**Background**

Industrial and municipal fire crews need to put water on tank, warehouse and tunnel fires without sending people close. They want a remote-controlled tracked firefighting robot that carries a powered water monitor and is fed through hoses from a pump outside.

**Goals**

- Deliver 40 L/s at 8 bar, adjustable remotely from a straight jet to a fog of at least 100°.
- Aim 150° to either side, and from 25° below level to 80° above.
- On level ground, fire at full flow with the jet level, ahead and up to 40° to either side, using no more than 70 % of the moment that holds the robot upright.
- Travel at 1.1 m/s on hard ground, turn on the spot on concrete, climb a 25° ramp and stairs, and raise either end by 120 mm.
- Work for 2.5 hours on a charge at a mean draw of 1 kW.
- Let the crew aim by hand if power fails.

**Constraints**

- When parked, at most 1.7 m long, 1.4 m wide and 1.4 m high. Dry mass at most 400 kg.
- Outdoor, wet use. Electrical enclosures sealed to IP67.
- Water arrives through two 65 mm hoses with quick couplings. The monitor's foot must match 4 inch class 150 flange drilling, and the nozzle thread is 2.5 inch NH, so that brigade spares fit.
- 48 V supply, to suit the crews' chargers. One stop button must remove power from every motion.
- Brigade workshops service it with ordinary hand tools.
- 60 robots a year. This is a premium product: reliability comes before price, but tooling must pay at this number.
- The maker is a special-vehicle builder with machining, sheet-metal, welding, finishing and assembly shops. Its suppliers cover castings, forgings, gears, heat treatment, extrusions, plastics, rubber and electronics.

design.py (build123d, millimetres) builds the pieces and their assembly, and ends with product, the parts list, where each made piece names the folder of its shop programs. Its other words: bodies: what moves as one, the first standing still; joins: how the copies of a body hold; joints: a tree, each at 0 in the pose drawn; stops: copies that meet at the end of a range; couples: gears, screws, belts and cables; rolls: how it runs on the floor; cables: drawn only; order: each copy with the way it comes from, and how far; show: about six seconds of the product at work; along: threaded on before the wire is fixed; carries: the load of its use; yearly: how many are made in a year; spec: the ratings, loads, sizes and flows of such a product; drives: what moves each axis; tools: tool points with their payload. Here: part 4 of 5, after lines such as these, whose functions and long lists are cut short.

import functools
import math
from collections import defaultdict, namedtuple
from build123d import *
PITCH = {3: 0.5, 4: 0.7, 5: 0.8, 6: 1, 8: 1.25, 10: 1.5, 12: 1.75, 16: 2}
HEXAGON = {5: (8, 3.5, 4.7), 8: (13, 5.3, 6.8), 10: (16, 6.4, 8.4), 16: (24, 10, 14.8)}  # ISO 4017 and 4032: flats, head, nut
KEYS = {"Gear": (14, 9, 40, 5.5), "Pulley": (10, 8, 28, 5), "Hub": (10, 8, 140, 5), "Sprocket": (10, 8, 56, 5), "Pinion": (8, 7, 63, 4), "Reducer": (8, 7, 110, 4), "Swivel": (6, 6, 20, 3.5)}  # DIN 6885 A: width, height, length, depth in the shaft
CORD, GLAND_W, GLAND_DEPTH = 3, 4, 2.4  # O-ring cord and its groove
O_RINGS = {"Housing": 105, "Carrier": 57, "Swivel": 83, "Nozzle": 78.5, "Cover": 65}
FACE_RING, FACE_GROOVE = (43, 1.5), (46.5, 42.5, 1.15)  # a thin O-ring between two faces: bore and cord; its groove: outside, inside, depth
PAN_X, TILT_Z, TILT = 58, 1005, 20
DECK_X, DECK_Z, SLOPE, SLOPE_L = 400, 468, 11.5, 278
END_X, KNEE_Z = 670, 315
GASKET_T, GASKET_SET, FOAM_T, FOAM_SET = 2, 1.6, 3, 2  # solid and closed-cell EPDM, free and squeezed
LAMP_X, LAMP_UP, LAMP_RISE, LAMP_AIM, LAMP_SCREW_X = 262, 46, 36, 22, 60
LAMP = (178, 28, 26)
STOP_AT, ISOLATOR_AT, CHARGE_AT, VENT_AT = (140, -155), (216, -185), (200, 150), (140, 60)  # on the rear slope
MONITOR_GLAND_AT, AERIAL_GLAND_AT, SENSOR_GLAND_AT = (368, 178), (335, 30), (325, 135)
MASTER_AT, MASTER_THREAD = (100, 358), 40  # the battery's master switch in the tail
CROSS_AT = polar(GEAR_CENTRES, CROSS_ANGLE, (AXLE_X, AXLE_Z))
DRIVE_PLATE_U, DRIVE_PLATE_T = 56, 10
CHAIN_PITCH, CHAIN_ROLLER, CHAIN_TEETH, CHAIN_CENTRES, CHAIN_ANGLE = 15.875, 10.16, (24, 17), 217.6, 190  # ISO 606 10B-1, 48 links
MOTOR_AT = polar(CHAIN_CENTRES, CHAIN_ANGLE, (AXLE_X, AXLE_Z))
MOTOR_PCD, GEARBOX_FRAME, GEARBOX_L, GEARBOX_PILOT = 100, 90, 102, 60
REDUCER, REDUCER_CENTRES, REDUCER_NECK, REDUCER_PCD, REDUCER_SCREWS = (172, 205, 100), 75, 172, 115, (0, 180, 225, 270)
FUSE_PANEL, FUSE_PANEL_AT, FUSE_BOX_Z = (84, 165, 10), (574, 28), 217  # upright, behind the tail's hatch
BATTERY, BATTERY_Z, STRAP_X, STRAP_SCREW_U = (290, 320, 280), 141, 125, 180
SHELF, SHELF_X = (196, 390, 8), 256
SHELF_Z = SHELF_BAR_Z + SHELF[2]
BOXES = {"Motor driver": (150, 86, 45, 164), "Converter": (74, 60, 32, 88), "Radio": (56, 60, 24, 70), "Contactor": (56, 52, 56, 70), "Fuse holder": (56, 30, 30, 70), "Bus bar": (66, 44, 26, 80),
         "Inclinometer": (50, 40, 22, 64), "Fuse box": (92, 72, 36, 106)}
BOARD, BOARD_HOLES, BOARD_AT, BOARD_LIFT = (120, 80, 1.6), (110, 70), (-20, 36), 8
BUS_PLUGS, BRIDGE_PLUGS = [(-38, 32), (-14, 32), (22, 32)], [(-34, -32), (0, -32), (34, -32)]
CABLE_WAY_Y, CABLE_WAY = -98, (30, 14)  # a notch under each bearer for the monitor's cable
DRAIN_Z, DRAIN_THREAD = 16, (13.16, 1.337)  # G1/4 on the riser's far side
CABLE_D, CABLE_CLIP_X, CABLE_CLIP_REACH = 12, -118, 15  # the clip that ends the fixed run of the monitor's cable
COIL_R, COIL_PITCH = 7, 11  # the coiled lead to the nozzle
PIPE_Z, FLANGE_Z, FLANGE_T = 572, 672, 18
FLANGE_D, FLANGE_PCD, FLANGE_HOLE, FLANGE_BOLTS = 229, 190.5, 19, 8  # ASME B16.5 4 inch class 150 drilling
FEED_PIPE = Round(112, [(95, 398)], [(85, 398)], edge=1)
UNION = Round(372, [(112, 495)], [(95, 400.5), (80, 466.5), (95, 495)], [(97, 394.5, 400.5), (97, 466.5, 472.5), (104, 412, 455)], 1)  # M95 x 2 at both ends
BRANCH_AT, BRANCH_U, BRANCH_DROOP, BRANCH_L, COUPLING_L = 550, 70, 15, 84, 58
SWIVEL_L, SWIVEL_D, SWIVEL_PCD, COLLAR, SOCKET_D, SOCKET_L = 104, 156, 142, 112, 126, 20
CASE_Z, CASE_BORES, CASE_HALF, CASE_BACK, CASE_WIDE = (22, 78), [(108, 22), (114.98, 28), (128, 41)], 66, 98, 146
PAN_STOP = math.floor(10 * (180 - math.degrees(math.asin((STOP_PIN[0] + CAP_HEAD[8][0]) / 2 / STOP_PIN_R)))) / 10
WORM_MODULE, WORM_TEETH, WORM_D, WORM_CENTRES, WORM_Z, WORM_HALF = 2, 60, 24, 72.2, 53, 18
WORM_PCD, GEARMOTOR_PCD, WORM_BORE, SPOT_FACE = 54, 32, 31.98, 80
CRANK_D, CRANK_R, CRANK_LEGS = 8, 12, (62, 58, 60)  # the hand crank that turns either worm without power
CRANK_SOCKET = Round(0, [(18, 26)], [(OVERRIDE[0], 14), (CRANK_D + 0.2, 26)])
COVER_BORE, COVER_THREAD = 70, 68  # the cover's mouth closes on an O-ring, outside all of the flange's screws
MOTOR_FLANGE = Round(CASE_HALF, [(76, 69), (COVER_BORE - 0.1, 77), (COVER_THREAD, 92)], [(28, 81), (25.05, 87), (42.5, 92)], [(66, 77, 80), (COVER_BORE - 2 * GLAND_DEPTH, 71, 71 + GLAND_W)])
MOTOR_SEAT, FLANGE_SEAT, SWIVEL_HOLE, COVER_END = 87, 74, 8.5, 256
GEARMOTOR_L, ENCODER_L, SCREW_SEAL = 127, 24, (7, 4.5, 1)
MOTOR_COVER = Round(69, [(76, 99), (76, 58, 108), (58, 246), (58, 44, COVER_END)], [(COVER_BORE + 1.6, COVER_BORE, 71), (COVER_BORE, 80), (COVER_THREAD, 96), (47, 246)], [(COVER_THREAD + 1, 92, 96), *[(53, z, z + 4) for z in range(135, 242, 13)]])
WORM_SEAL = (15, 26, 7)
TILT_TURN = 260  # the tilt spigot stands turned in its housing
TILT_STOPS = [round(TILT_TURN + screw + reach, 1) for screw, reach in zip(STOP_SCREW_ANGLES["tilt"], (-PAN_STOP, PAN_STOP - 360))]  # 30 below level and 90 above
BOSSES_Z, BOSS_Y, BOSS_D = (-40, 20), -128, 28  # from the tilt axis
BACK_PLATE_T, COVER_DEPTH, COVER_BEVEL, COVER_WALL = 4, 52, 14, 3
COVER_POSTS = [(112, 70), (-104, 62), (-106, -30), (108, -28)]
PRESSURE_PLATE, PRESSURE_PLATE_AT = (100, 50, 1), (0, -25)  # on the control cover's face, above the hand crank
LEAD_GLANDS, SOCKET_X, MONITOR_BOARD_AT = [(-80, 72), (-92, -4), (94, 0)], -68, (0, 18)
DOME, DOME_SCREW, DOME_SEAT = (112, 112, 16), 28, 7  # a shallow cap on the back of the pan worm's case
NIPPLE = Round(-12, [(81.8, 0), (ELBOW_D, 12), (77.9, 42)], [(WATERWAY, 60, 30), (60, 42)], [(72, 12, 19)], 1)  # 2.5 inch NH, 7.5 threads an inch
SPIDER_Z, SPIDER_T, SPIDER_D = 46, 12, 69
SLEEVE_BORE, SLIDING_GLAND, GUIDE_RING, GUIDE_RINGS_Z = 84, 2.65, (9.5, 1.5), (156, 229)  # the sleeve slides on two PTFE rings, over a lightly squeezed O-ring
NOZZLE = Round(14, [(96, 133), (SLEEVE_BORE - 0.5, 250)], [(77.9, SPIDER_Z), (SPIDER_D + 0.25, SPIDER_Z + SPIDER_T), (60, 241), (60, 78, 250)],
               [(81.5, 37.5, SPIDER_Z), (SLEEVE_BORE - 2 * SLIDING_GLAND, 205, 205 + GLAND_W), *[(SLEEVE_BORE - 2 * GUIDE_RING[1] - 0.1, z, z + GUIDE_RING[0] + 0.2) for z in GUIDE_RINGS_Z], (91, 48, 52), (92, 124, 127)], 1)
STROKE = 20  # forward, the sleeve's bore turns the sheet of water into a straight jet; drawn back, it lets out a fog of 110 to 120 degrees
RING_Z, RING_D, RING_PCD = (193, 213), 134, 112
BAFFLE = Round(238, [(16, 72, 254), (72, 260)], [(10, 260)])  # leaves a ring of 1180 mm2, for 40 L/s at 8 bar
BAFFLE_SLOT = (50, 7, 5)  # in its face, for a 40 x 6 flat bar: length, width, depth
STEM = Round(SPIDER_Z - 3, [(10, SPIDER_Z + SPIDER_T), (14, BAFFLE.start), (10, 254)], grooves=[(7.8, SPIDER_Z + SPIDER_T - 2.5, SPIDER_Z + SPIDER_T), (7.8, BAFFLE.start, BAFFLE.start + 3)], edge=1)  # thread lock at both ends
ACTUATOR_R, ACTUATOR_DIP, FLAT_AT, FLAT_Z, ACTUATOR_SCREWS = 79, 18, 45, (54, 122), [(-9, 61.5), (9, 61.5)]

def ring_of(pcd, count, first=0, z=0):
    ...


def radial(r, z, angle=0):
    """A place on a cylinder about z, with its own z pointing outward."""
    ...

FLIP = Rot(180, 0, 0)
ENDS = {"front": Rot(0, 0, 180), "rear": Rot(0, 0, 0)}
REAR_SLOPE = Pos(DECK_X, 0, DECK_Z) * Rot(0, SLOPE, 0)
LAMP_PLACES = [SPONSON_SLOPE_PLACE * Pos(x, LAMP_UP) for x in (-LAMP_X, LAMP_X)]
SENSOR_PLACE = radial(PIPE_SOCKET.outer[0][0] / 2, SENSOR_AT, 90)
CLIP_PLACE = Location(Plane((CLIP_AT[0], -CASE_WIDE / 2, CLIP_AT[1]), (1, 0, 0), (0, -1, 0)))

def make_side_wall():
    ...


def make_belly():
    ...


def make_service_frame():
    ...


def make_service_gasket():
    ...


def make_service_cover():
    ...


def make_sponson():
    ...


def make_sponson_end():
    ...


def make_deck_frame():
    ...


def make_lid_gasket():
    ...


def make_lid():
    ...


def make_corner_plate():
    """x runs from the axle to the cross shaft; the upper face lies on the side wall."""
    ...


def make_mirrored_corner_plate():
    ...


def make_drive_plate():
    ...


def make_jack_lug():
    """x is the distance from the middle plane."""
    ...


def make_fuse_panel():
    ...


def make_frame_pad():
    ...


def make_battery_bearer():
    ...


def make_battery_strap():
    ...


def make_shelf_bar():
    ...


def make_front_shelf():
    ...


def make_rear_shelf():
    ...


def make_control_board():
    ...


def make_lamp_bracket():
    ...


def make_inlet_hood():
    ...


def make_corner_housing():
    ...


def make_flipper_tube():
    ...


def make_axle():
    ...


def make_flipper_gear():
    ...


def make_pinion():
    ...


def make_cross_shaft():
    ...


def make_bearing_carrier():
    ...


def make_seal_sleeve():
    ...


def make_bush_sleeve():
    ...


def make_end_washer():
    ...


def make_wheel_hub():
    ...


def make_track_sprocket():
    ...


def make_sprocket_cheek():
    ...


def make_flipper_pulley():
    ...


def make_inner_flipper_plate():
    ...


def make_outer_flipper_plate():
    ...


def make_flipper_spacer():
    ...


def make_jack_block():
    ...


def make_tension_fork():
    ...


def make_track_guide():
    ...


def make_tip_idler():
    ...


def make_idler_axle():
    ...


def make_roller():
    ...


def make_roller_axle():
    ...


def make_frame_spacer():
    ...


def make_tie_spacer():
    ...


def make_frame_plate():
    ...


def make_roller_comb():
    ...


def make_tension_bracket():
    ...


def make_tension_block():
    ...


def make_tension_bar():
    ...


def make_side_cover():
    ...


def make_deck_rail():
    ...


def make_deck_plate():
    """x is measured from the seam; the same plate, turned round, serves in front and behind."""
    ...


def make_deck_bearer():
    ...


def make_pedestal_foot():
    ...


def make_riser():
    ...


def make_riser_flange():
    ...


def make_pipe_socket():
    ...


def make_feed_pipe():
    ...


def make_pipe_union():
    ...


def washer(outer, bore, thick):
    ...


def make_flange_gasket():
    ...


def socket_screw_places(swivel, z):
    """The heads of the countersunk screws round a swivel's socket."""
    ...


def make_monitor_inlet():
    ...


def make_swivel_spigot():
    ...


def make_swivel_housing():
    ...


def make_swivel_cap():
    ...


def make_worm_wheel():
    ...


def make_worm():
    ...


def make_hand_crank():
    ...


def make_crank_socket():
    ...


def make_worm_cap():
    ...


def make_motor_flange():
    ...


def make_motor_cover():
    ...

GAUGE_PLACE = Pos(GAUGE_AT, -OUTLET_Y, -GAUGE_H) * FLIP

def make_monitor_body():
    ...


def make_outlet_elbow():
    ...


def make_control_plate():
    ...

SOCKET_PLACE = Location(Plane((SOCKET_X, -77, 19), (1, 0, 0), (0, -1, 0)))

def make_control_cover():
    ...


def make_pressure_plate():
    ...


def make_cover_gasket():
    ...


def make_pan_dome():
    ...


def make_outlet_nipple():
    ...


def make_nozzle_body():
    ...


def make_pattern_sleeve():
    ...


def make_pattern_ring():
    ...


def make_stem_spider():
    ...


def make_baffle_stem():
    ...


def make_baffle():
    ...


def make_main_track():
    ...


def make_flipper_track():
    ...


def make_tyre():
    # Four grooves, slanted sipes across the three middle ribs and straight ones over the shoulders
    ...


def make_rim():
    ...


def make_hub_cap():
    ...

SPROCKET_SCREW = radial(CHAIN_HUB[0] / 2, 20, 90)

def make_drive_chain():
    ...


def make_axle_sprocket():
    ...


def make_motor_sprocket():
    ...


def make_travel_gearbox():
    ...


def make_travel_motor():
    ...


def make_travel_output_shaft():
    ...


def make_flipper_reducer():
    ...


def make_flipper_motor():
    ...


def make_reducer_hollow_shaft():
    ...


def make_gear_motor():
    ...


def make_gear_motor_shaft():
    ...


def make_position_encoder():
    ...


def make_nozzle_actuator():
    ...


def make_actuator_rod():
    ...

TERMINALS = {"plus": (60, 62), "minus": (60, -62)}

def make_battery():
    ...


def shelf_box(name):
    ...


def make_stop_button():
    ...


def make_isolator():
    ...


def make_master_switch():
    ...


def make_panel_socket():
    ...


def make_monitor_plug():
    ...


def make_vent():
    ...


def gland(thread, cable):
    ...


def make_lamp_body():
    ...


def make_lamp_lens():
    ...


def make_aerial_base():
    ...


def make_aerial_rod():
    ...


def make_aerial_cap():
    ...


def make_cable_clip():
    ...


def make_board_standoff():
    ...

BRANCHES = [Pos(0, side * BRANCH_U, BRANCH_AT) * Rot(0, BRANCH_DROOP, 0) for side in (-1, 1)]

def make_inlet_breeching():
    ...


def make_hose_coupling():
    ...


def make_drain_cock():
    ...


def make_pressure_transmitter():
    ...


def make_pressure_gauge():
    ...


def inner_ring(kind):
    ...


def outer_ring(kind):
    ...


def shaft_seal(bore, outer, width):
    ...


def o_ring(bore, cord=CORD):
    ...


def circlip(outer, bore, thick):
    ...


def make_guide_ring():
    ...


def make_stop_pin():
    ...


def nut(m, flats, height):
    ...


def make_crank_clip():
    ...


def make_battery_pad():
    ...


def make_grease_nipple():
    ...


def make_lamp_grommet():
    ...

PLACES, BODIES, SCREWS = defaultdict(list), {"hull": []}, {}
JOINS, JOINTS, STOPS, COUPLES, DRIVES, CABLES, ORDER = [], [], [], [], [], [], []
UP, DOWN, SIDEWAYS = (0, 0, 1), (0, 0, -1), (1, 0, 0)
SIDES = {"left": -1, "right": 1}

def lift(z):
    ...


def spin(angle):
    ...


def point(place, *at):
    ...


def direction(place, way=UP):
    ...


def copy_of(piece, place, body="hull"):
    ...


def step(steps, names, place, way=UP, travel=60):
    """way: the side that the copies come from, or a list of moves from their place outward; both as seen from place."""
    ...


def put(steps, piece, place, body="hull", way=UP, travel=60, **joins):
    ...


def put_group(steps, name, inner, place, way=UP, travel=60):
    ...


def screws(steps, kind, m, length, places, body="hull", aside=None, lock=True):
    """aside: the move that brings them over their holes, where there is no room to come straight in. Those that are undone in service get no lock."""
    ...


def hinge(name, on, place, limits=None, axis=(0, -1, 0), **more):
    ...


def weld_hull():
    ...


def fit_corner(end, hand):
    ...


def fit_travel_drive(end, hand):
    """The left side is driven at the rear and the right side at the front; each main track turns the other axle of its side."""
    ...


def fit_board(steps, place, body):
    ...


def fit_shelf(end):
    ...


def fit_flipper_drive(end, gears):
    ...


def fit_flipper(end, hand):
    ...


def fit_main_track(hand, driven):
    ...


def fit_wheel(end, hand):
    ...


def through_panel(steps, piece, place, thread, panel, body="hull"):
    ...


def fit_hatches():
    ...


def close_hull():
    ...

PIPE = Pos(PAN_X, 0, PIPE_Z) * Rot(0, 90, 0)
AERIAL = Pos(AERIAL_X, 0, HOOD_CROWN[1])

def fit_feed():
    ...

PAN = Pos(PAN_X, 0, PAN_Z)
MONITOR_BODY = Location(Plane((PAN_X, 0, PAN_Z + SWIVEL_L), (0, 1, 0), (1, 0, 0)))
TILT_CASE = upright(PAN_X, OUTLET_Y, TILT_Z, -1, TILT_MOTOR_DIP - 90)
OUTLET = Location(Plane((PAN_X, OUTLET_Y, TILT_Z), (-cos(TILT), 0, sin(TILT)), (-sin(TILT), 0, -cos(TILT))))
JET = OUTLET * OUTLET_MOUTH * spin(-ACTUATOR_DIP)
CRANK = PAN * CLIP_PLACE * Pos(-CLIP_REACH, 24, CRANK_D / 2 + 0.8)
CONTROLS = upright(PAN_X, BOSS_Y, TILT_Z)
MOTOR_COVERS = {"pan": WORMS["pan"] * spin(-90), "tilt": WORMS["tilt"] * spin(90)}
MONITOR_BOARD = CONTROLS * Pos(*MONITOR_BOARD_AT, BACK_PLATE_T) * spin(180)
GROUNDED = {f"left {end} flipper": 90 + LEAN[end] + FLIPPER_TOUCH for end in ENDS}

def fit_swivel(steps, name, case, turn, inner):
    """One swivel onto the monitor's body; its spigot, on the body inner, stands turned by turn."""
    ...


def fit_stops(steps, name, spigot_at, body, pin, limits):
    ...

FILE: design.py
def fit_nozzle(steps):
    bench, core = [], []
    put(core, "Stem spider", JET * lift(SPIDER_Z), "tilt")
    put(core, "Baffle stem", JET, "tilt")
    put(bench, "Nozzle body", JET, "tilt")
    put(bench, "Nozzle O-ring", JET * lift(NOZZLE.grooves[1][1] + GLAND_W / 2), "tilt")
    for z in GUIDE_RINGS_Z:
        put(bench, "Guide ring", JET * lift(z + 0.1), "tilt", "wound")
    put_group(bench, "stem", core, JET, DOWN, 250)
    put(bench, "Nozzle washer", JET * lift(NIPPLE.outer[-1][-1] - 0.4), "tilt", DOWN)
    put(bench, "Baffle", JET, "tilt")
    actuator = [copy_of("Nozzle actuator", JET, "tilt"), copy_of("Actuator rod", JET * Pos(ACTUATOR_R, 0), "pattern")]
    step(bench, actuator, JET, SIDEWAYS)
    screws(bench, "Cap screw", 5, 10, [JET * Pos(0, y) * radial(FLAT_AT + 4, z) for y, z in ACTUATOR_SCREWS], "tilt")
    sleeve = []
    put(sleeve, "Pattern sleeve", JET, "pattern")
    put(sleeve, "Pattern ring", JET * lift(RING_Z[0]), "pattern", DOWN, 80)
    screws(sleeve, "Cap screw", 5, 30, [JET * lift(RING_Z[0]) * FLIP * at for at in ring_of(RING_PCD, 3, 60)], "pattern")
    put_group(bench, "sleeve", sleeve, JET, UP, 120)
    screws(bench, "Cap screw", 6, 30, [JET * Pos(ACTUATOR_R, 0, RING_Z[1])], "pattern")
    put_group(steps, "nozzle", bench, JET)
    JOINTS.append({"name": "pattern", "type": "slide", "on": "tilt", "moves": "pattern", "at": point(JET, 0, 0, 200), "axis": direction(JET), "range": [-STROKE, 0]})
    DRIVES.append({"joint": "pattern", "by": actuator, "rated": 400, "peak": 600, "speed": 5})
    STOPS.extend({"joint": "pattern", "at": at, "between": actuator[::-1]} for at in (-STROKE, 0))


def fit_monitor():
    bench, flange = [], Pos(PAN_X, 0, FLANGE_Z)
    # From the absolute encoders of pan, tilt and flippers, the inclinometer and the pressure (taken as 8 bar at least), the controller
    # sheds the reaction by going to fog if the pressure outruns the aim, and keeps the nozzle clear of raised flippers.
    hinge("pan", "hull", PAN * lift(WORM_Z), [-PAN_STOP, PAN_STOP], UP)
    hinge("tilt", "pan", TILT_CASE * lift(WORM_Z), TILT_STOPS, (0, 1, 0), after=GROUNDED)
    put(bench, "Monitor body", MONITOR_BODY, "pan")
    (pan_motor, pan_pin), (tilt_motor, tilt_pin) = fit_swivel(bench, "pan", PAN, 0, "hull"), fit_swivel(bench, "tilt", TILT_CASE, TILT_TURN, "tilt")
    DRIVES.append({"joint": "pan", "by": pan_motor, "rated": 37, "peak": 74, "speed": 24})  # 2 N m x 60 x 0.31; the worms lock themselves
    DRIVES.append({"joint": "tilt", "by": tilt_motor, "rated": 74, "peak": 148, "speed": 11})  # 4 N m x 60 x 0.31; the filled nozzle and the seal take 49
    inlet, bolts = [], [flange * at for at in ring_of(FLANGE_PCD, FLANGE_BOLTS, 180 / FLANGE_BOLTS)]
    put(inlet, "Monitor inlet", flange * lift(GASKET_SET))
    screws(inlet, "Hexagon bolt", 16, 55, [at * lift(GASKET_SET + FLANGE_T) for at in bolts])
    put_group(bench, "inlet", inlet, flange, DOWN)
    screws(bench, "Countersunk screw", 6, 16, [PAN * at for at in socket_screw_places("pan", SOCKET_L / 2)])
    fit_stops(bench, "pan", PAN, "hull", pan_pin, [-PAN_STOP, PAN_STOP])
    outlet = []
    elbow = put(outlet, "Outlet elbow", OUTLET, "tilt")
    put(outlet, "Outlet nipple", JET, "tilt", weld=elbow)
    put(outlet, "Pressure gauge", OUTLET * GAUGE_PLACE, "tilt")
    put_group(bench, "outlet", outlet, TILT_CASE, DOWN)
    screws(bench, "Countersunk screw", 6, 16, [TILT_CASE * spin(TILT_TURN) * at for at in socket_screw_places("tilt", SOCKET_L / 2)], "tilt")
    fit_stops(bench, "tilt", TILT_CASE * spin(TILT_TURN), "tilt", tilt_pin, TILT_STOPS)
    dome = PAN * radial(CASE_BACK, WORM_Z)
    put(bench, "Pan dome", dome, "pan")
    screws(bench, "Cap screw", 4, 12, [dome * Pos(0, y, DOME_SEAT) for y in (-DOME_SCREW, DOME_SCREW)], "pan")
    clip, crank = put(bench, "Crank clip", PAN * CLIP_PLACE, "pan"), []
    screws(bench, "Button screw", 4, 6, [PAN * CLIP_PLACE * lift(0.8)], "pan")
    rod = put(crank, "Hand crank", CRANK, "pan", clamp=clip)
    put(crank, "Crank socket", CRANK * radial(-CRANK_LEGS[0] - CRANK_SOCKET.inner[0][1], 0), "pan", DOWN, weld=rod)
    put_group(bench, "crank", crank, CRANK, [(0, 0, 18), (0, 0, 60)])
    plate, cover, face = [], [], CONTROLS * lift(BACK_PLATE_T)
    back = put(plate, "Control plate", CONTROLS, "pan")
    put(plate, "Cover gasket", face, "pan", glue=back)
    for at in LEAD_GLANDS:
        through_panel(plate, "Cable gland M12", CONTROLS * Pos(*at) * FLIP, 12, BACK_PLATE_T, "pan")
    put_group(bench, "control plate", plate, CONTROLS)
    screws(bench, "Button screw", 8, 16, [face * Pos(0, z) for z in BOSSES_Z], "pan")
    fit_board(bench, MONITOR_BOARD, "pan")
    shell = put(cover, "Control cover", face, "pan")
    for at in COVER_POSTS:
        put(cover, "Cover insert", face * Pos(*at) * FLIP, "pan", travel=20, press=shell)  # knurled and melted in
    through_panel(cover, "Monitor socket", face * SOCKET_PLACE, 22, 8, "pan")
    put(cover, "Pressure plate", face * Pos(*PRESSURE_PLATE_AT, COVER_DEPTH), "pan", glue=shell)
    put_group(bench, "control cover", cover, face, UP, 80)
    screws(bench, "Cap screw", 4, 10, [CONTROLS * Pos(*at) * FLIP for at in COVER_POSTS], "pan")
    put(ORDER, "Flange gasket", flange * lift((GASKET_SET - GASKET_T) / 2))
    put_group(ORDER, "monitor", bench, flange)
    for at in bolts:
        step(ORDER, [copy_of("Nut M16", at * lift(-FLANGE_T) * FLIP)], flange, [(0, 0, -17.6), (0, math.copysign(140, at.position.Y), 0)])
    fit_nozzle(ORDER)
    put(ORDER, "Monitor plug", face * SOCKET_PLACE, "pan", travel=20)


weld_hull()
CORNERS = {(end, hand): fit_corner(end, hand) for end in ENDS for hand in SIDES}
DRIVEN = {"left": "rear", "right": "front"}
for hand, end in DRIVEN.items():
    chain = fit_travel_drive(end, hand)
    fit_shelf(end)
    fit_flipper_drive(end, {h: CORNERS[end, h]["gear"] for h in SIDES})
    step(ORDER, [chain], Location(), "wound")  # closed by its connecting link
fit_hatches()
close_hull()
fit_feed()
for end, hand in CORNERS:
    fit_flipper(end, hand)
for hand, end in DRIVEN.items():
    fit_main_track(hand, end)
fit_monitor()
WHEELS = [fit_wheel(end, hand) for end, hand in CORNERS]

# ================================================================ cables
# 48 V, 150 A, 35 mm2: battery, main fuse, master switch, contactor, fuse box; back through the bus bar.
#   From the fuse box a 10 mm2 pair goes to each of the four 40 A drivers: travel (31 A, 60 A peak) through 50 A, flippers (10 A, 16 A peak) through 25 A.
#   Each motor has one cable for phases, brake and encoder. The charging socket (20 A) joins ahead of the contactor, through 25 A.
# 24 V for the controls, 15 A, from ahead of the contactor: 10 A fuse, control switch, front converter, hull board.
#   From there it goes, with CAN, to the radio, the inclinometer and the pressure transmitter. CAN goes on to the drivers and the monitor.
#   The hull board's three bridges feed the right lamps (0.8 A), the left lamps (0.8 A) and the contactor's coil (0.1 A).
# 24 V for the monitor, 15 A, from behind the contactor: 10 A fuse, rear converter, monitor's board.
#   Its bridges (6 A each) feed pan and tilt (3 A, 6 A peak) and pattern (0.8 A); each six-core lead brings the absolute encoder or potentiometer back.
# The stop button's first contact lies in the contactor's coil line: it cuts all seven drives; the spring brakes close and the worms lock.
#   Its second contact goes to an input of the hull board, which leaves the coil off until the operator resets.
# 3.3 V, 1 A: a regulator on each board, for its processor, CAN transceiver and the monitor's sensors.
# Lugs, ties and the plugs on inner leads are left out
PLUS, MINUS, SHEATH, SERVO, SIGNAL = "red plastic", "black plastic", "black rubber", "orange plastic", "grey plastic"
LANE_Z, LANE_U, TRAY_Z = 327, 200, 362  # heights and side of the runs over the shelves
OVER_PINION_Z = 339  # clear of the pinions' hubs
TOPS = {name: SHELF_Z + size[2] for name, size in BOXES.items()} | {"Fuse box": FUSE_BOX_Z + BOXES["Fuse box"][0] / 2}
HULL_BOARD = ENDS["front"] * Pos(SHELF_X + BOARD_AT[0], BOARD_AT[1], SHELF_Z)


def course(d, *corners, body="hull", bend=3.2):
    """A cable's points through a row of corners, bent at so many diameters; a body's name among them holds for those after it."""
    points = []
    for at in corners:
        if isinstance(at, str):
            body = at
        else:
            points.append((body, Vector(*at)))
    ways = [(b - a).normalized() for (_, a), (_, b) in zip(points, points[1:])]
    through = [(*points[0], ways[0])]
    for (on, at), before, after in zip(points[1:], ways, ways[1:]):
        back = bend * d * math.tan(math.radians(before.get_angle(after)) / 2)
        through += [(on, at - before * back, before), (on, at + after * back, after)] if back > 0.5 else [(on, at, after)]
    return [*through, (*points[-1], ways[-1])]


def lay(d, finish, through):
    CABLES.append({"d": d, "finish": finish, "through": [[on, [round(v, 1) for v in at], [round(v, 3) for v in way]] for on, at, way in through]})


def lead(d, finish, *corners, **more):
    lay(d, finish, course(d, *corners, **more))


def coil(corners, bodies):
    """The points of a coiled lead round a row of corners, four to a turn; each body takes half of them."""
    _, places, ways = zip(*course(2 * COIL_R, *corners, bend=2.5))
    core = Edge.make_spline(places, ways)
    count, points, across_core = 4 * round(core.length / COIL_PITCH), [], Vector(0, 0, 1)
    for n in range(4, count - 3):
        at, way = core @ (n / count), core % (n / count)
        across_core = (across_core - way * across_core.dot(way)).normalized()
        out = across_core.rotate(Axis((0, 0, 0), way), 90 * n)
        points.append((bodies[2 * n > count], at + out * COIL_R, (way * COIL_PITCH + way.cross(out) * 2 * math.pi * COIL_R).normalized()))
    return points


def rise(x, y, z0, z1):
    return [(x, y, z0), (x, y, z1)]


def through_hole(place, *heights):
    return [point(place, 0, 0, z) for z in heights]


def on_plug(board, plug, height, shift=0):
    return through_hole(board * Pos(plug[0] + shift, plug[1], BOARD_LIFT + BOARD[2]), height, 0)


def wire_power():
    main, fuses, bus, driver, converter = (TOPS[name] for name in ("Fuse holder", "Fuse box", "Bus bar", "Motor driver", "Converter"))
    post, (master_y, master_z), master_x = BATTERY_Z + BATTERY[2] + 14, MASTER_AT, END_X - 50
    for (x, y), finish, to, z in zip(TERMINALS.values(), (PLUS, MINUS), (192, 182), (main, bus)):
        lead(10, finish, (x + 11, y, post), *rise(to, y, post, z))
    lead(10, PLUS, *rise(224, 62, main, master_z + 8), (300, master_y, master_z + 8), (master_x, master_y, master_z + 8))
    lead(10, PLUS, (master_x, master_y, master_z - 7), (400, master_y, master_z - 7), *rise(290, 72, master_z - 7, TOPS["Contactor"]))
    lead(10, PLUS, (332, 75, 278), (380, 75, 278), (450, 100, 262), (602, 100, 254), (602, 64, 254))
    lead(5, PLUS, (630, master_y - 19, master_z), (630, 44, master_z), *rise(612, 44, 300, fuses))
    for side, y, x in ((-1, -2, 196), (1, 58, 206)):
        lead(6, PLUS, *rise(598, y, fuses, OVER_PINION_Z), (598, side * 115, OVER_PINION_Z), *rise(262, side * 115, OVER_PINION_Z, driver))
        lead(6, PLUS, *rise(612, y, fuses, 324), (612, side * 203, 324), (520, side * 203, 346), (-224, side * 203, 346), *rise(-224, side * 125, 346, driver))
        lead(6, MINUS, *rise(x, -62 + 13 * side, bus, LANE_Z), (x, side * LANE_U, LANE_Z), (-212, side * LANE_U, LANE_Z), *rise(-212, side * 125, LANE_Z, driver))
        lead(6, MINUS, *rise(214, -62 + 13 * side, bus, LANE_Z), *rise(214, side * 115, LANE_Z, driver))
    lead(4, PLUS, *rise(598, 48, fuses, 342), (570, 72, 342), (375, 72, 336), (340, 20, 336), *rise(278, -34, 336, converter))
    lead(4, MINUS, (239, -55, bus - 10), (266, -55, bus - 10))
    charge, switch = REAR_SLOPE * Pos(*CHARGE_AT), REAR_SLOPE * Pos(*ISOLATOR_AT)
    lead(5, PLUS, *through_hole(charge * Pos(0, -4), -22, -42), *rise(598, 38, 387, fuses))
    lead(5, MINUS, *through_hole(charge * Pos(0, 4), -22, -60), (245, 154, 340), (245, 20, 340), *rise(230, -49, 340, bus))
    lead(4, PLUS, *through_hole(switch * Pos(0, 4), -50, -72), *rise(598, 10, 354, fuses))
    lead(4, PLUS, *through_hole(switch * Pos(0, -4), -50, -72), (-200, -189, 356), (-320, -189, 344), (-320, -100, 352), (-320, -60, LANE_Z), (-320, 43, LANE_Z), *rise(-244, 43, LANE_Z, converter))
    lead(4, MINUS, *rise(230, -75, bus, 338), (230, -180, 338), (-182, -180, 338), *rise(-182, 63, 338, converter))
    for turn in ENDS.values():
        lead(10, SERVO, *[point(turn, *at) for at in ((181, 165, 285), (148, 165, 285), (148, 165, 195), (MOTOR_AT[0] - 50, 165, 195))])
        lead(10, SERVO, *[point(turn, *at) for at in (*rise(250, -145, driver, 454), *rise(212, 0, 454, CROSS_AT[1] + REDUCER_CENTRES + 40))])


def wire_controls():
    radio, driver = TOPS["Radio"], TOPS["Motor driver"]
    lead(5, SIGNAL, *rise(-222, 33, TOPS["Converter"], 317), *on_plug(HULL_BOARD, BUS_PLUGS[1], 45))
    lead(4, SIGNAL, *rise(-290, 30, radio, 305), (-290, -68, 305), *on_plug(HULL_BOARD, BUS_PLUGS[2], 33))
    lead(4, SIGNAL, *rise(-300, 66, radio, LANE_Z), *rise(-300, 115, LANE_Z, driver))
    for side in (-1, 1):
        lead(4, SIGNAL, *rise(-305, side * 155, driver, 337), (-305, side * 195, 337), (305, side * 195, 337), *rise(305, side * 155, 337, driver))
    lead(4, SIGNAL, *rise(326, -115, driver, LANE_Z), *rise(326, 115, LANE_Z, driver))
    stop, level = REAR_SLOPE * Pos(*STOP_AT), SHELF_Z + 14
    lead(4, SIGNAL, *through_hole(stop * Pos(0, 4), -47, -75), (350, -151, TRAY_Z), (350, -70, LANE_Z), (350, 44, 305), (332, 44, 305))
    lead(5, SIGNAL, *through_hole(stop * Pos(0, -4), -47, -75), (292, -172, TRAY_Z), (-238, -172, TRAY_Z), (-238, -90, TRAY_Z), (-238, -45, 318), *on_plug(HULL_BOARD, BRIDGE_PLUGS[1], 46))
    lead(5, SIGNAL, *reversed(on_plug(HULL_BOARD, BUS_PLUGS[0], 44)), (-160, -80, 316), (-160, -186, 316), (160, -186, 316), (160, -60, 316), (160, -12, level), (191, -12, level))
    lead(4, SIGNAL, (241, -11, level), (290, -11, level), (290, -25, level))
    gland, sensor = Pos(*SENSOR_GLAND_AT, DECK_Z), PIPE * SENSOR_PLACE
    lead(5, SHEATH, *through_hole(sensor, 52, 82), (250, SENSOR_GLAND_AT[1], 512), *through_hole(gland, 44, -80), (306, 48, 388), (306, 48, 345), (306, 11, 305), (306, 11, level), (241, 11, level))
    for side, plug, x in ((1, BRIDGE_PLUGS[0], -192), (-1, BRIDGE_PLUGS[2], -275)):
        for lamp in (spin(90 * side) * at for at in LAMP_PLACES):
            shift = math.copysign(3, lamp.position.X)
            *outside, (_, y, z) = through_hole(lamp, LAMP_RISE - 14, -12, -78 - 3 * shift)
            lead(5, SHEATH, *outside, (lamp.position.X, y, z), *([(x + shift, y, z)] if abs(x - lamp.position.X) > 40 else []), (x + shift, side * 110, z), (x + shift, side * 45, 318), *on_plug(HULL_BOARD, plug, 46, -shift))
    gland, z = Pos(*AERIAL_GLAND_AT, DECK_Z), DECK_Z - 36
    lead(5, SHEATH, point(AERIAL, -7.5, 0, 15), point(AERIAL, -44, 0, 15), (556, -70, 651), (480, -110, 570), (314, -120, 524), *through_hole(gland, 42, -36), (-250, AERIAL_GLAND_AT[1], z), *rise(-328, 66, z, radio))


def wire_monitor():
    socket = CONTROLS * lift(BACK_PLATE_T) * SOCKET_PLACE
    (x, y), low, deck, high = MONITOR_GLAND_AT, DECK_Z - 48, DECK_Z + 7, DECK_Z + 85
    fixed = [*rise(315, -70, TOPS["Converter"], low), (315, 60, low), *rise(x, y, low, high), *rise(x, y - 80, high, deck), (x, CABLE_WAY_Y, deck)]
    # From the clip to the plug 720 mm hang free in one loop; at either pan stop the way round the flange takes 640.
    free = [(-166, CABLE_WAY_Y, deck), (-210, 95, deck), (-178, 112, 568), (-109, -10, 693), "pan", (-50, -122, 780)]
    lead(CABLE_D, SHEATH, *fixed, *free, *through_hole(socket, 104, 80))
    lead(1.5, "stainless steel", *[point(CRANK, *at) for at in ((30, -62, 0), (15, -85, 48), (-25, -108, 52), (-62, -75, 35), (-58, -25, 0), (-30, -20, -16))], body="pan", bend=20)  # the crank's lanyard, without its end loops
    lead(4, SIGNAL, *through_hole(socket, -22, -38), point(CONTROLS, -55, -25, 40), *on_plug(MONITOR_BOARD, BUS_PLUGS[1], 26), body="pan")
    glands = [CONTROLS * Pos(*at) for at in LEAD_GLANDS]
    inside = [[*reversed(on_plug(MONITOR_BOARD, plug, high)), *through_hole(gland, high + 13, -12)] for plug, gland, high in zip(reversed(BRIDGE_PLUGS), glands, (22, 30, 22))]
    actuator = JET * Pos(ACTUATOR_R, 0)
    loop = [*through_hole(glands[0], -26, -76), (-91, -66, 1072), (-135, -90, 1016), (-200, -90, 1020), *through_hole(actuator, 15, 52)]
    lay(5, SHEATH, [*course(5, *inside[0], loop[0], body="pan"), *coil(loop, ("pan", "tilt")), *course(5, loop[-1], point(actuator, 0, 0, 66), body="tilt")])  # the coil stretches with the tilt
    tilt, pan = (through_hole(MOTOR_COVERS[name] * lift(COVER_END), 44, -18) for name in ("tilt", "pan"))
    lead(6, SHEATH, *inside[1], point(glands[1], 0, 0, -55), (-45, 5, 895), (-52, 30, 800), (-62, 116, 790), (-154, 116, 781), *tilt, body="pan")
    lead(6, SHEATH, *inside[2], point(glands[2], 0, 0, -55), (135, -20, 865), (110, 110, 845), (90, 225, 800), (90, 300, 800), *pan, body="pan")


wire_power()
wire_controls()
wire_monitor()

# ================================================================ pieces
ALU, SHEET_ALU, CAST_ALU, ALLOY, STAINLESS, FREE_STAINLESS, ACETAL = "aluminium 6061-T6", "aluminium 5052-H32", "aluminium A356", "alloy steel 42CrMo4", "stainless steel 304", "stainless steel 303", "acetal (POM)"
RED, BLACK, GREY, DARK, BRIGHT = "#d4182c paint", "#1c1d20 paint", "#a9abae paint", "#46484c anodised aluminium", "aluminium"


def thread(male, d, z0, z1, pitch=None, place=Location()):
    return {"male": male, "d": d, "pitch": pitch or PITCH[d], "from": point(place, 0, 0, z0), "to": point(place, 0, 0, z1)}


def made(material, finish, *names):
    return {name: {"folder": name.lower().replace(" ", "_"), "material": material, "finish": finish} for name in names}


def bought(what, material, finish, grams=None, *threads, **more):
    return {"bought": what, "material": material, "finish": finish, **({"grams": grams} if grams else {}), **({"threads": list(threads)} if threads else {}), **more}


NH_PITCH = 25.4 / 7.5
TRAVEL_UNIT = "brushless gear motor 48 V 1300 W with size 90 planetary gearbox 50:1 on taper roller bearings, 80 rpm, 146 N m, Hall sensors, encoder and 8 N m spring brake"
FLIPPER_UNIT = "brushless gear motor 48 V 400 W with 8:1 planetary stage and size 75 worm reducer 60:1, 6.25 rpm, 280 N m, multi-turn absolute encoder and spring brake"
PAN_UNIT, TILT_UNIT = (f"DC gear motor 24 V 3 A with 42 mm planetary gearbox, keyed shaft and multi-turn absolute encoder (SSI, no battery), {rating}" for rating in ("240 rpm, 2 N m", "110 rpm, 4 N m"))
ACTUATOR_UNIT = "linear actuator 24 V 20 W, 400 N, 20 mm stroke, IP67, with limit switches and potentiometer"
LAMP_UNIT, AERIAL_UNIT = "LED bar lamp 24 V 9 W, IP67", "fibreglass rod aerial 1.4 GHz, 390 long, M6 stud"
BEARING_NAMES = {"Roller": ("ball bearing 6002-2RS C3, 15 x 32 x 9", 30), "Cross shaft": ("spherical roller bearing 22205 E, 25 x 52 x 18, packed with grease", 180), "Axle": ("ball bearing 6007-2RS, 35 x 62 x 14", 155), "Flipper": ("ball bearing 61809-2RS, 45 x 58 x 7", 40), "Tube": ("ball bearing 6012-2RS, 60 x 95 x 18", 410), "Swivel": ("ball bearing 61818-2RS, 90 x 115 x 13", 280)}
GEARMOTOR_THREADS = [thread(False, 4, 0, -8, place=at) for at in ring_of(GEARMOTOR_PCD, 4)]
PIECES = {
    **made(SHEET_ALU, RED, "Belly", "Side wall", "Sponson", "Sponson end", "Deck frame", "Lid", "Inlet hood", "Corner plate", "Drive plate", "Jack lug", "Fuse panel", "Service frame", "Service cover"),
    **made(ALU, RED, "Frame pad", "Battery bearer", "Shelf bar", "Inner flipper plate", "Outer flipper plate", "Pedestal foot", "Riser", "Riser flange", "Pipe socket", "Feed pipe", "Monitor inlet", "Swivel housing", "Swivel cap", "Outlet nipple"),
    **made(CAST_ALU, RED, "Monitor body", "Outlet elbow"),
    **made(SHEET_ALU, BLACK, "Deck plate", "Lamp bracket", "Control plate"),
    **made(ALU, BLACK, "Deck bearer", "Roller comb", "Tension bracket"),
    **made(ALU, GREY, "Frame plate"),
    **made(SHEET_ALU, "#7b7368 paint", "Side cover"),
    **made(SHEET_ALU, BRIGHT, "Front shelf", "Rear shelf"),
    **made("aluminium 6063-T6", BRIGHT, "Deck rail"),
    **made(ALU, BRIGHT, "Corner housing", "Bearing carrier", "Frame spacer", "Tie spacer", "Flipper spacer", "Pipe union", "Pattern ring"),
    **made("aluminium 7075-T6", DARK, "Wheel hub", "Track sprocket", "Sprocket cheek", "Flipper pulley"),
    **made(ALU, DARK, "Swivel spigot", "Worm cap", "Motor flange", "Nozzle body", "Pattern sleeve", "Baffle"),
    **made(ALU, "#1f2023 anodised aluminium", "Roller", "Tip idler", "Tension block"),
    **made(ALLOY, "blackened steel", "Axle", "Cross shaft"),
    **made("case-hardening steel 16MnCr5", "blackened steel", "Flipper gear", "Pinion"),
    **made(ALLOY, "nickel", "Flipper tube"),
    **made(FREE_STAINLESS, "stainless steel", "Bush sleeve", "End washer", "Roller axle", "Idler axle", "Jack block", "Baffle stem"),
    **made("stainless steel 420", "stainless steel", "Seal sleeve", "Worm"),
    **made(STAINLESS, "stainless steel", "Battery strap", "Tension fork", "Tension bar", "Stem spider", "Hand crank", "Crank socket"),
    **made("phosphor bronze", "bronze", "Worm wheel"),
    **made(ACETAL, "black plastic", "Track guide", "Motor cover"),
    **made("PA12", "#1c1e22 plastic", "Control cover", "Pan dome"),
    **made("rubber EPDM", "black rubber", "Flange gasket"),
    **made("foam", "black rubber", "Lid gasket", "Service gasket", "Cover gasket"),  # closed-cell EPDM
    **made("FR4", "green plastic", "Control board"),
    **made(SHEET_ALU, RED, "Mirrored corner plate"),
    "Main track": bought("endless rubber track belt, aramid cord, 90 wide, 77 pitches of 38.1 mm, centre drive lugs", "rubber", "#2c2e33 rubber", 4600, flexible=True),
    "Flipper track": bought("endless cleated rubber track belt, aramid cord, 50 wide, 82 teeth of 19.05 mm, centre guide lugs", "rubber", "#2c2e33 rubber", 1300, flexible=True),
    "Tyre": bought("tubeless low-profile tyre for a 12 inch rim, 446 x 194, 250 kg", "rubber", "#2f3237 rubber", 4700),
    "Rim": bought("cast alloy wheel 12 x 6.5, 4 x 110, eight spokes", CAST_ALU, "polished aluminium", 4000, inside="#141518 paint"),
    "Hub cap": bought("wheel centre cap 66 mm", "ASA", "black plastic", 40),
    "Drive chain": bought("roller chain 10B-1, simplex, 48 pitches", "steel", "grey steel", 720),
    **{name: bought(f"sprocket 10B-1, {teeth} teeth, hub on both sides, bore 32, keyway 10", "steel C45", "steel", grams, thread(False, 6, 0, -11, place=SPROCKET_SCREW))
       for name, teeth, grams in zip(("Axle sprocket", "Motor sprocket"), CHAIN_TEETH, (1290, 890))},
    "Travel gearbox": bought(TRAVEL_UNIT, "steel", "grey steel", 3700, *[thread(False, 8, 0, -16, place=at) for at in ring_of(MOTOR_PCD, 4, 45)]),
    "Travel motor": bought(TRAVEL_UNIT, "steel", "black paint", 4100),
    "Travel output shaft": bought(TRAVEL_UNIT, "steel", "steel", 630),
    "Flipper reducer": bought(FLIPPER_UNIT, "aluminium", "#5a7f9c paint", 9400, *[thread(False, 8, 0, -16, place=at) for at in ring_of(REDUCER_PCD, 8, 0, DRIVE_PLATE_U)]),
    "Flipper motor": bought(FLIPPER_UNIT, "steel", "black paint", 1800),
    "Reducer hollow shaft": bought(FLIPPER_UNIT, "steel", "steel", 1200),
    "Pan motor": bought(PAN_UNIT, "steel", "steel", 850, *GEARMOTOR_THREADS),
    "Pan motor shaft": bought(PAN_UNIT, "steel C45", "steel", 12),
    "Pan encoder": bought(PAN_UNIT, "aluminium", "black plastic", 45),
    "Tilt motor": bought(TILT_UNIT, "steel", "steel", 860, *GEARMOTOR_THREADS),
    "Tilt motor shaft": bought(TILT_UNIT, "steel C45", "steel", 12),
    "Tilt encoder": bought(TILT_UNIT, "aluminium", "black plastic", 45),
    "Nozzle actuator": bought(ACTUATOR_UNIT, "aluminium", "#3a3c41 paint", 650),
    "Actuator rod": bought(ACTUATOR_UNIT, "stainless steel", "stainless steel", 50, thread(False, 6, RING_Z[0], RING_Z[0] - 14)),
    "Battery": bought("LiFePO4 battery pack 48 V 60 Ah with protection board (BMS) and thermistor", "steel", "#27466e paint", 28000),
    "Motor driver": bought("brushless motor driver 48 V, 40 A, 80 A peak, CAN, with brake output", "aluminium", "#2a2c30 paint", 650),
    "Converter": bought("DC-DC converter 48 V to 24 V, 15 A, fused, with CAN looped through its output plug", "aluminium", BRIGHT, 290),
    "Radio": bought("radio receiver 1.4 GHz, 24 V 3 W, CAN, with socket for an outside aerial", "aluminium", "#2a2c30 paint", 130),
    "Contactor": bought("DC contactor 48 V 200 A with precharge, 24 V 2 W coil", "PA6-GF30", "black plastic", 400),
    "Fuse holder": bought("fuse holder with 150 A 58 V main fuse", "PA6-GF30", "black plastic", 90),
    "Fuse box": bought("fuse box 58 V on two bars: 50, 50, 25, 25 and 10 A for the drives; 25 and 10 A for charging and controls", "PA6-GF30", "black plastic", 320),
    "Inclinometer": bought("two-axis inclinometer, 24 V 1 W, CAN in and out", "aluminium", "#2a2c30 paint", 90),
    "Pressure transmitter": bought("pressure transmitter 0 to 16 bar, G1/4, 24 V 1 W, CAN, IP67, stainless", "stainless steel", "stainless steel", 90, thread(True, DRAIN_THREAD[0], 0, -10, DRAIN_THREAD[1])),
    "Bus bar": bought("covered bus bar 150 A, eight studs", "PA6-GF30", "#8a2020 plastic", 170),
    "Stop button": bought("emergency stop button 22 mm, 40 mm head, twist release, 2 NC, IP67", "PA6", "red plastic", 60, thread(True, 22, 0, -14, 1.5)),
    "Isolator": bought("rotary main switch 22 mm, 60 V 10 A, IP67", "PA6", "black plastic", 70, thread(True, 22, 0, -14, 1.5)),
    "Master switch": bought("battery master switch 40 mm, 60 V 200 A, lockable, IP67", "PA6", "black plastic", 190, thread(True, MASTER_THREAD, 0, -14, 1.5)),
    "Charge socket": bought("keyed charging socket 22 mm, 60 V 20 A, IP67, with cap", "PA6", "black plastic", 35, thread(True, 22, 0, -15, 1.5)),
    "Monitor socket": bought("keyed panel socket 22 mm, 4 poles, 10 A, IP67", "stainless steel", "stainless steel", 35, thread(True, 22, 0, -15, 1.5), thread(True, 24, 4, 18, 1.5)),
    "Monitor plug": bought("keyed cable plug, 4 poles, 10 A, IP67", "PA6", "black plastic", 55, thread(False, 24, 5, 18, 1.5)),
    "Vent": bought("membrane vent plug M12 x 1.5", "PA6", "black plastic", 3, thread(True, 12, 0, -9, 1.5)),
    **{f"Cable gland M{m}": bought(f"nylon cable gland M{m} x 1.5, IP68", "PA6", "black plastic", m // 2, thread(True, m, 0, -9, 1.5)) for m in (12, 20)},
    **{f"Lock nut M{m}": bought(f"nylon lock nut M{m} x 1.5", "PA6", "black plastic", m // 10, thread(False, m, 0, 4, 1.5)) for m in (12, 20, 22, MASTER_THREAD)},
    "Lamp grommet": bought("sealing grommet for a 10 mm hole in 6 mm sheet, cable 5 mm", "rubber EPDM", "black rubber", 1),
    "Lamp body": bought(LAMP_UNIT, "aluminium", BLACK, 210, *[thread(False, 6, 0, -12, place=radial(LAMP[0] / 2, 0, a)) for a in (0, 180)]),
    "Lamp lens": bought(LAMP_UNIT, "PC", "#e8ecf2 plastic", 10),
    "Aerial base": bought(AERIAL_UNIT, "stainless steel", "chrome", 90, thread(True, 6, 0, -7)),
    "Aerial rod": bought(AERIAL_UNIT, "fibreglass", "black plastic", 80),
    "Aerial cap": bought(AERIAL_UNIT, "aluminium", "chrome", 12),
    "Cable clip": bought("P-clip 12 mm, band 12 wide, rubber-lined stainless steel, M5", "stainless steel", "black rubber", 6),
    "Board standoff": bought("hexagon standoff M3 x 8, male and female", "stainless steel", "stainless steel", 1.5, thread(True, 3, 0, -4), thread(False, 3, BOARD_LIFT, BOARD_LIFT - 6)),
    "Inlet breeching": bought("two-way collecting breeching with clapper valves, 2 x 65 mm side by side, 140 apart, into M95 x 2, 16 bar", "aluminium", DARK, 1800, thread(True, 95, 469, 495, 2), *[thread(True, 76, BRANCH_L, BRANCH_L + 18, 2, at) for at in BRANCHES]),
    "Hose coupling": bought("fire hose quick coupling 65 mm with its seal, female thread M76 x 2, 16 bar", "aluminium", "#2b2c30 paint", 420, thread(False, 76, BRANCH_L, BRANCH_L + 18, 2)),
    "Pressure plate": bought("self-adhesive engraved aluminium plate 100 x 50 x 1: AIMING BY HAND - PUMP 4 BAR AT MOST UNTIL POWER RETURNS", "aluminium", "#d9a514 anodised aluminium"),
    "Pressure gauge": bought("back-entry pressure gauge 40, 0 to 16 bar, G1/8, stainless", "stainless steel", "stainless steel", 72, thread(True, 9.73, 0, -10, 0.907)),
    "Drain cock": bought("mini ball cock G1/4, 16 bar, stainless", "stainless steel", "stainless steel", 70, thread(True, DRAIN_THREAD[0], 0, -11, DRAIN_THREAD[1])),
    "Union washer": bought("flat sealing washer 94 x 82 x 3, EPDM", "rubber EPDM", "black rubber"),
    "Nozzle washer": bought("hose washer 2.5 inch NH, 81 x 65 x 4.8, EPDM", "rubber EPDM", "black rubber"),
    "Crank clip": bought("spring clip for 8 mm rod, 0.8 stainless strip", "stainless spring steel 301", "black paint", 3, flexible=True),
    "Battery pad": bought("self-adhesive foam tape 30 x 5, 250 long", "foam", "black rubber"),
    "Grease nipple": bought("stainless cone-head grease nipple M6", "stainless steel", "stainless steel", 3, thread(True, 6, 0, -5.5)),
    **{f"{kind} bearing {ring} ring": bought(what, "bearing steel", "steel", round(grams * share)) for kind, (what, grams) in BEARING_NAMES.items() for ring, share in (("inner", 0.3), ("outer", 0.7))},
    "Needle bearing": bought("drawn cup needle bearing HK3520, 35 x 42 x 20", "bearing steel", "steel", 44),
    "Tube seal": bought("rotary shaft seal 75 x 95 x 10, type AS, nbr", "rubber NBR", "black rubber", 55),
    "Axle seal": bought("rotary shaft seal 45 x 62 x 8, type AS, nbr", "rubber NBR", "black rubber", 25),
    "Worm seal": bought("rotary shaft seal 15 x 26 x 7, type AS, nbr", "rubber NBR", "black rubber", 5),
    "Screw seal": bought("bonded seal M4, 4.5 x 7 x 1, stainless steel and EPDM", "stainless steel", "stainless steel"),
    "Face O-ring": bought("ORING {}x{}".format(*FACE_RING), "rubber NBR", "black rubber"),
    "Guide ring": bought("PTFE guide tape 9.5 x 1.5, cut to a split ring", "PTFE", "white plastic", 8, flexible=True),
    "Stop pin": bought("hardened dowel pin 10 m6 x 35, stainless steel, ISO 8734", "stainless steel 420", "stainless steel"),
    **{f"{name} O-ring": bought(f"ORING {bore}x{CORD}", "rubber EPDM", "black rubber") for name, bore in O_RINGS.items()},
    "Tube circlip": bought("shaft circlip DIN 471 60 x 2, groove 57 x 2.15", "spring steel", "blackened steel", 13, flexible=True),
    "Swivel circlip": bought("shaft circlip SW 90, section 2.5 x 3.4, groove 87.6 x 2.65", "spring steel", "blackened steel", 18, flexible=True),
    "Bore circlip": bought("bore circlip DIN 472 62 x 2, groove 65 x 2.15", "spring steel", "blackened steel", 12, flexible=True),
    **{f"{key} key": bought(f"parallel key DIN6885 A {w} x {h} x {length}, steel C45", "steel C45", "steel") for key, (w, h, length, _) in KEYS.items()},
    "Slot nut": bought("T-slot nut for profile, slot 6, M6, stainless", "stainless steel", "stainless steel", 6, thread(False, 6, 0.9, -5)),
    "Cover spacer": bought("aluminium spacer for M5, 10 long", "aluminium", BRIGHT),
    "Gasket spacer": bought("stainless spacer washer 5.3 x 10 x 2", "stainless steel", "stainless steel"),
    "Cover insert": {"bought": "INSERT M4x8"},
    **{f"Nut M{m}": {"bought": f"ISO4032 M{m}", "material": "stainless steel", "finish": "stainless steel"} for m in HEXAGON},
    "Washer M8": {"bought": "ISO7089 M8", "material": "stainless steel", "finish": "stainless steel"},
    **{piece: {"bought": what, "material": "stainless steel", "finish": "stainless steel"} for piece, what in SCREWS.items()},
}
PIECES["Feed pipe"]["threads"] = [thread(True, 95, 368, FEED_PIPE.outer[0][1], 2)]
PIECES["Pipe union"]["threads"] = [thread(False, 95, UNION.start, UNION.grooves[0][1], 2), thread(False, 95, UNION.grooves[1][2], UNION.outer[0][1], 2)]
PIECES["Outlet nipple"]["threads"] = [thread(True, 77.9, NIPPLE.grooves[0][2], NIPPLE.outer[-1][-1], NH_PITCH)]
PIECES["Nozzle body"]["threads"] = [thread(False, 77.9, NOZZLE.start, NOZZLE.grooves[0][1], NH_PITCH)]
PIECES["Baffle stem"]["threads"] = [thread(True, 10, STEM.start, STEM.grooves[0][1]), thread(True, 10, STEM.grooves[1][2], STEM.outer[-1][-1])]
PIECES["Baffle"]["threads"] = [thread(False, 10, BAFFLE.start, BAFFLE.outer[-1][-1] - BAFFLE_SLOT[2])]
PIECES["Stem spider"]["threads"] = [thread(False, 10, 0, SPIDER_T)]
PIECES["Motor flange"]["threads"] = [thread(True, COVER_THREAD, MOTOR_FLANGE.grooves[0][2], MOTOR_FLANGE.outer[-1][-1], 1)]
PIECES["Motor cover"]["threads"] = [thread(False, COVER_THREAD, MOTOR_COVER.inner[1][1], MOTOR_COVER.grooves[0][1], 1)]


def copies(piece, part):
    return [place * part for place in PLACES[piece]]


if __name__ == "__main__":
    assembly = Compound(children=[
        *copies("Belly", make_belly()),  # Belly
        *copies("Side wall", make_side_wall()),  # Side wall
        *copies("Sponson", make_sponson()),  # Sponson
        *copies("Sponson end", make_sponson_end()),  # Sponson end
        *copies("Deck frame", make_deck_frame()),  # Deck frame
        *copies("Lid", make_lid()),  # Lid
        *copies("Inlet hood", make_inlet_hood()),  # Inlet hood
        *copies("Corner plate", make_corner_plate()),  # Corner plate
        *copies("Mirrored corner plate", make_mirrored_corner_plate()),  # Mirrored corner plate
        *copies("Drive plate", make_drive_plate()),  # Drive plate
        *copies("Jack lug", make_jack_lug()),  # Jack lug
        *copies("Fuse panel", make_fuse_panel()),  # Fuse panel
        *copies("Service frame", make_service_frame()),  # Service frame
        *copies("Service gasket", make_service_gasket()),  # Service gasket
        *copies("Service cover", make_service_cover()),  # Service cover
        *copies("Frame pad", make_frame_pad()),  # Frame pad
        *copies("Battery bearer", make_battery_bearer()),  # Battery bearer
        *copies("Shelf bar", make_shelf_bar()),  # Shelf bar
        *copies("Inner flipper plate", make_inner_flipper_plate()),  # Inner flipper plate
        *copies("Outer flipper plate", make_outer_flipper_plate()),  # Outer flipper plate
        *copies("Pedestal foot", make_pedestal_foot()),  # Pedestal foot
        *copies("Riser", make_riser()),  # Riser
        *copies("Riser flange", make_riser_flange()),  # Riser flange
        *copies("Pipe socket", make_pipe_socket()),  # Pipe socket
        *copies("Feed pipe", make_feed_pipe()),  # Feed pipe
        *copies("Monitor inlet", make_monitor_inlet()),  # Monitor inlet

        *copies("Swivel housing", make_swivel_housing()),  # Swivel housing
        *copies("Swivel cap", make_swivel_cap()),  # Swivel cap
        *copies("Outlet nipple", make_outlet_nipple()),  # Outlet nipple
        *copies("Monitor body", make_monitor_body()),  # Monitor body
        *copies("Outlet elbow", make_outlet_elbow()),  # Outlet elbow
        *copies("Deck plate", make_deck_plate()),  # Deck plate
        *copies("Lamp bracket", make_lamp_bracket()),  # Lamp bracket
        *copies("Control plate", make_control_plate()),  # Control plate
        *copies("Deck bearer", make_deck_bearer()),  # Deck bearer
        *copies("Roller comb", make_roller_comb()),  # Roller comb
        *copies("Tension bracket", make_tension_bracket()),  # Tension bracket
        *copies("Tension block", make_tension_block()),  # Tension block
        *copies("Tension bar", make_tension_bar()),  # Tension bar
        *copies("Frame plate", make_frame_plate()),  # Frame plate
        *copies("Side cover", make_side_cover()),  # Side cover
        *copies("Front shelf", make_front_shelf()),  # Front shelf
        *copies("Rear shelf", make_rear_shelf()),  # Rear shelf
        *copies("Deck rail", make_deck_rail()),  # Deck rail
        *copies("Corner housing", make_corner_housing()),  # Corner housing
        *copies("Bearing carrier", make_bearing_carrier()),  # Bearing carrier
        *copies("Frame spacer", make_frame_spacer()),  # Frame spacer
        *copies("Tie spacer", make_tie_spacer()),  # Tie spacer
        *copies("Flipper spacer", make_flipper_spacer()),  # Flipper spacer
        *copies("Pipe union", make_pipe_union()),  # Pipe union
        *copies("Pattern ring", make_pattern_ring()),  # Pattern ring
        *copies("Wheel hub", make_wheel_hub()),  # Wheel hub
        *copies("Track sprocket", make_track_sprocket()),  # Track sprocket
        *copies("Sprocket cheek", make_sprocket_cheek()),  # Sprocket cheek
        *copies("Flipper pulley", make_flipper_pulley()),  # Flipper pulley
        *copies("Swivel spigot", make_swivel_spigot()),  # Swivel spigot
        *copies("Worm cap", make_worm_cap()),  # Worm cap
        *copies("Motor flange", make_motor_flange()),  # Motor flange
        *copies("Nozzle body", make_nozzle_body()),  # Nozzle body
        *copies("Pattern sleeve", make_pattern_sleeve()),  # Pattern sleeve
        *copies("Baffle", make_baffle()),  # Baffle
        *copies("Axle", make_axle()),  # Axle
        *copies("Flipper gear", make_flipper_gear()),  # Flipper gear
        *copies("Pinion", make_pinion()),  # Pinion
        *copies("Cross shaft", make_cross_shaft()),  # Cross shaft
        *copies("Flipper tube", make_flipper_tube()),  # Flipper tube
        *copies("Seal sleeve", make_seal_sleeve()),  # Seal sleeve
        *copies("Bush sleeve", make_bush_sleeve()),  # Bush sleeve
        *copies("End washer", make_end_washer()),  # End washer
        *copies("Roller axle", make_roller_axle()),  # Roller axle
        *copies("Idler axle", make_idler_axle()),  # Idler axle
        *copies("Jack block", make_jack_block()),  # Jack block
        *copies("Worm", make_worm()),  # Worm
        *copies("Baffle stem", make_baffle_stem()),  # Baffle stem
        *copies("Battery strap", make_battery_strap()),  # Battery strap
        *copies("Tension fork", make_tension_fork()),  # Tension fork
        *copies("Stem spider", make_stem_spider()),  # Stem spider
        *copies("Hand crank", make_hand_crank()),  # Hand crank
        *copies("Crank socket", make_crank_socket()),  # Crank socket
        *copies("Worm wheel", make_worm_wheel()),  # Worm wheel
        *copies("Roller", make_roller()),  # Roller
        *copies("Tip idler", make_tip_idler()),  # Tip idler
        *copies("Track guide", make_track_guide()),  # Track guide
        *copies("Motor cover", make_motor_cover()),  # Motor cover
        *copies("Control cover", make_control_cover()),  # Control cover
        *copies("Pan dome", make_pan_dome()),  # Pan dome
        *copies("Flange gasket", make_flange_gasket()),  # Flange gasket
        *copies("Lid gasket", make_lid_gasket()),  # Lid gasket
        *copies("Cover gasket", make_cover_gasket()),  # Cover gasket
        *copies("Control board", make_control_board()),  # Control board
        *copies("Main track", make_main_track()),  # Main track
        *copies("Flipper track", make_flipper_track()),  # Flipper track
        *copies("Tyre", make_tyre()),  # Tyre
        *copies("Rim", make_rim()),  # Rim
        *copies("Hub cap", make_hub_cap()),  # Hub cap
        *copies("Drive chain", make_drive_chain()),  # Drive chain
        *copies("Axle sprocket", make_axle_sprocket()),  # Axle sprocket
        *copies("Motor sprocket", make_motor_sprocket()),  # Motor sprocket
        *copies("Travel gearbox", make_travel_gearbox()),  # Travel gearbox
        *copies("Travel motor", make_travel_motor()),  # Travel motor
        *copies("Travel output shaft", make_travel_output_shaft()),  # Travel output shaft
        *copies("Flipper reducer", make_flipper_reducer()),  # Flipper reducer
        *copies("Flipper motor", make_flipper_motor()),  # Flipper motor
        *copies("Reducer hollow shaft", make_reducer_hollow_shaft()),  # Reducer hollow shaft
        *copies("Pan motor", make_gear_motor()),  # Pan motor
        *copies("Pan motor shaft", make_gear_motor_shaft()),  # Pan motor shaft
        *copies("Pan encoder", make_position_encoder()),  # Pan encoder
        *copies("Tilt motor", make_gear_motor()),  # Tilt motor
        *copies("Tilt motor shaft", make_gear_motor_shaft()),  # Tilt motor shaft
        *copies("Tilt encoder", make_position_encoder()),  # Tilt encoder
        *copies("Nozzle actuator", make_nozzle_actuator()),  # Nozzle actuator
        *copies("Actuator rod", make_actuator_rod()),  # Actuator rod
        *copies("Battery", make_battery()),  # Battery
        *copies("Motor driver", shelf_box("Motor driver")),  # Motor driver
        *copies("Converter", shelf_box("Converter")),  # Converter
        *copies("Radio", shelf_box("Radio")),  # Radio
        *copies("Contactor", shelf_box("Contactor")),  # Contactor
        *copies("Fuse holder", shelf_box("Fuse holder")),  # Fuse holder
        *copies("Bus bar", shelf_box("Bus bar")),  # Bus bar
        *copies("Fuse box", shelf_box("Fuse box")),  # Fuse box
        *copies("Inclinometer", shelf_box("Inclinometer")),  # Inclinometer
        *copies("Pressure transmitter", make_pressure_transmitter()),  # Pressure transmitter
        *copies("Master switch", make_master_switch()),  # Master switch
        *copies("Stop button", make_stop_button()),  # Stop button
        *copies("Isolator", make_isolator()),  # Isolator
        *copies("Charge socket", make_panel_socket()),  # Charge socket
        *copies("Monitor socket", make_panel_socket()),  # Monitor socket
        *copies("Monitor plug", make_monitor_plug()),  # Monitor plug
        *copies("Vent", make_vent()),  # Vent
        *copies("Cable gland M12", gland(12, 6.2)),  # Cable gland M12
        *copies("Cable gland M20", gland(20, 12.2)),  # Cable gland M20
        *copies("Lock nut M12", nut(12, 17, 4)),  # Lock nut M12
        *copies("Lock nut M20", nut(20, 25, 4)),  # Lock nut M20
        *copies("Lock nut M22", nut(22, 27, 4)),  # Lock nut M22
        *copies("Lock nut M40", nut(MASTER_THREAD, 46, 4)),  # Lock nut M40
        *copies("Cable clip", make_cable_clip()),  # Cable clip
        *copies("Lamp grommet", make_lamp_grommet()),  # Lamp grommet
        *copies("Lamp body", make_lamp_body()),  # Lamp body
        *copies("Lamp lens", make_lamp_lens()),  # Lamp lens
        *copies("Aerial base", make_aerial_base()),  # Aerial base
        *copies("Aerial rod", make_aerial_rod()),  # Aerial rod
        *copies("Aerial cap", make_aerial_cap()),  # Aerial cap
        *copies("Board standoff", make_board_standoff()),  # Board standoff
        *copies("Inlet breeching", make_inlet_breeching()),  # Inlet breeching
        *copies("Hose coupling", make_hose_coupling()),  # Hose coupling
        *copies("Pressure gauge", make_pressure_gauge()),  # Pressure gauge
        *copies("Pressure plate", make_pressure_plate()),  # Pressure plate
        *copies("Drain cock", make_drain_cock()),  # Drain cock
        *copies("Union washer", washer(94, 82, 3)),  # Union washer
        *copies("Nozzle washer", washer(81, 65, 4.8)),  # Nozzle washer
        *copies("Crank clip", make_crank_clip()),  # Crank clip
        *copies("Battery pad", make_battery_pad()),  # Battery pad
        *copies("Grease nipple", make_grease_nipple()),  # Grease nipple
        *copies("Roller bearing inner ring", inner_ring("Roller")),  # Roller bearing inner ring
        *copies("Roller bearing outer ring", outer_ring("Roller")),  # Roller bearing outer ring
        *copies("Cross shaft bearing inner ring", inner_ring("Cross shaft")),  # Cross shaft bearing inner ring
        *copies("Cross shaft bearing outer ring", outer_ring("Cross shaft")),  # Cross shaft bearing outer ring
        *copies("Axle bearing inner ring", inner_ring("Axle")),  # Axle bearing inner ring
        *copies("Axle bearing outer ring", outer_ring("Axle")),  # Axle bearing outer ring
        *copies("Flipper bearing inner ring", inner_ring("Flipper")),  # Flipper bearing inner ring
        *copies("Flipper bearing outer ring", outer_ring("Flipper")),  # Flipper bearing outer ring
        *copies("Tube bearing inner ring", inner_ring("Tube")),  # Tube bearing inner ring
        *copies("Tube bearing outer ring", outer_ring("Tube")),  # Tube bearing outer ring
        *copies("Swivel bearing inner ring", inner_ring("Swivel")),  # Swivel bearing inner ring
        *copies("Swivel bearing outer ring", outer_ring("Swivel")),  # Swivel bearing outer ring
        *copies("Needle bearing", washer(42, 35.02, 20)),  # Needle bearing
        *copies("Tube seal", shaft_seal(75, 95, 10)),  # Tube seal
        *copies("Axle seal", shaft_seal(45, 62, 8)),  # Axle seal
        *copies("Worm seal", shaft_seal(*WORM_SEAL)),  # Worm seal
        *copies("Screw seal", washer(*SCREW_SEAL)),  # Screw seal
        *copies("Housing O-ring", o_ring(O_RINGS["Housing"])),  # Housing O-ring
        *copies("Carrier O-ring", o_ring(O_RINGS["Carrier"])),  # Carrier O-ring
        *copies("Swivel O-ring", o_ring(O_RINGS["Swivel"])),  # Swivel O-ring
        *copies("Nozzle O-ring", o_ring(O_RINGS["Nozzle"])),  # Nozzle O-ring
        *copies("Cover O-ring", o_ring(O_RINGS["Cover"])),  # Cover O-ring
        *copies("Face O-ring", o_ring(*FACE_RING)),  # Face O-ring
        *copies("Guide ring", make_guide_ring()),  # Guide ring
        *copies("Stop pin", make_stop_pin()),  # Stop pin
        *copies("Tube circlip", circlip(68, 57, 2)),  # Tube circlip
        *copies("Swivel circlip", circlip(94.4, 87.6, 2.5)),  # Swivel circlip
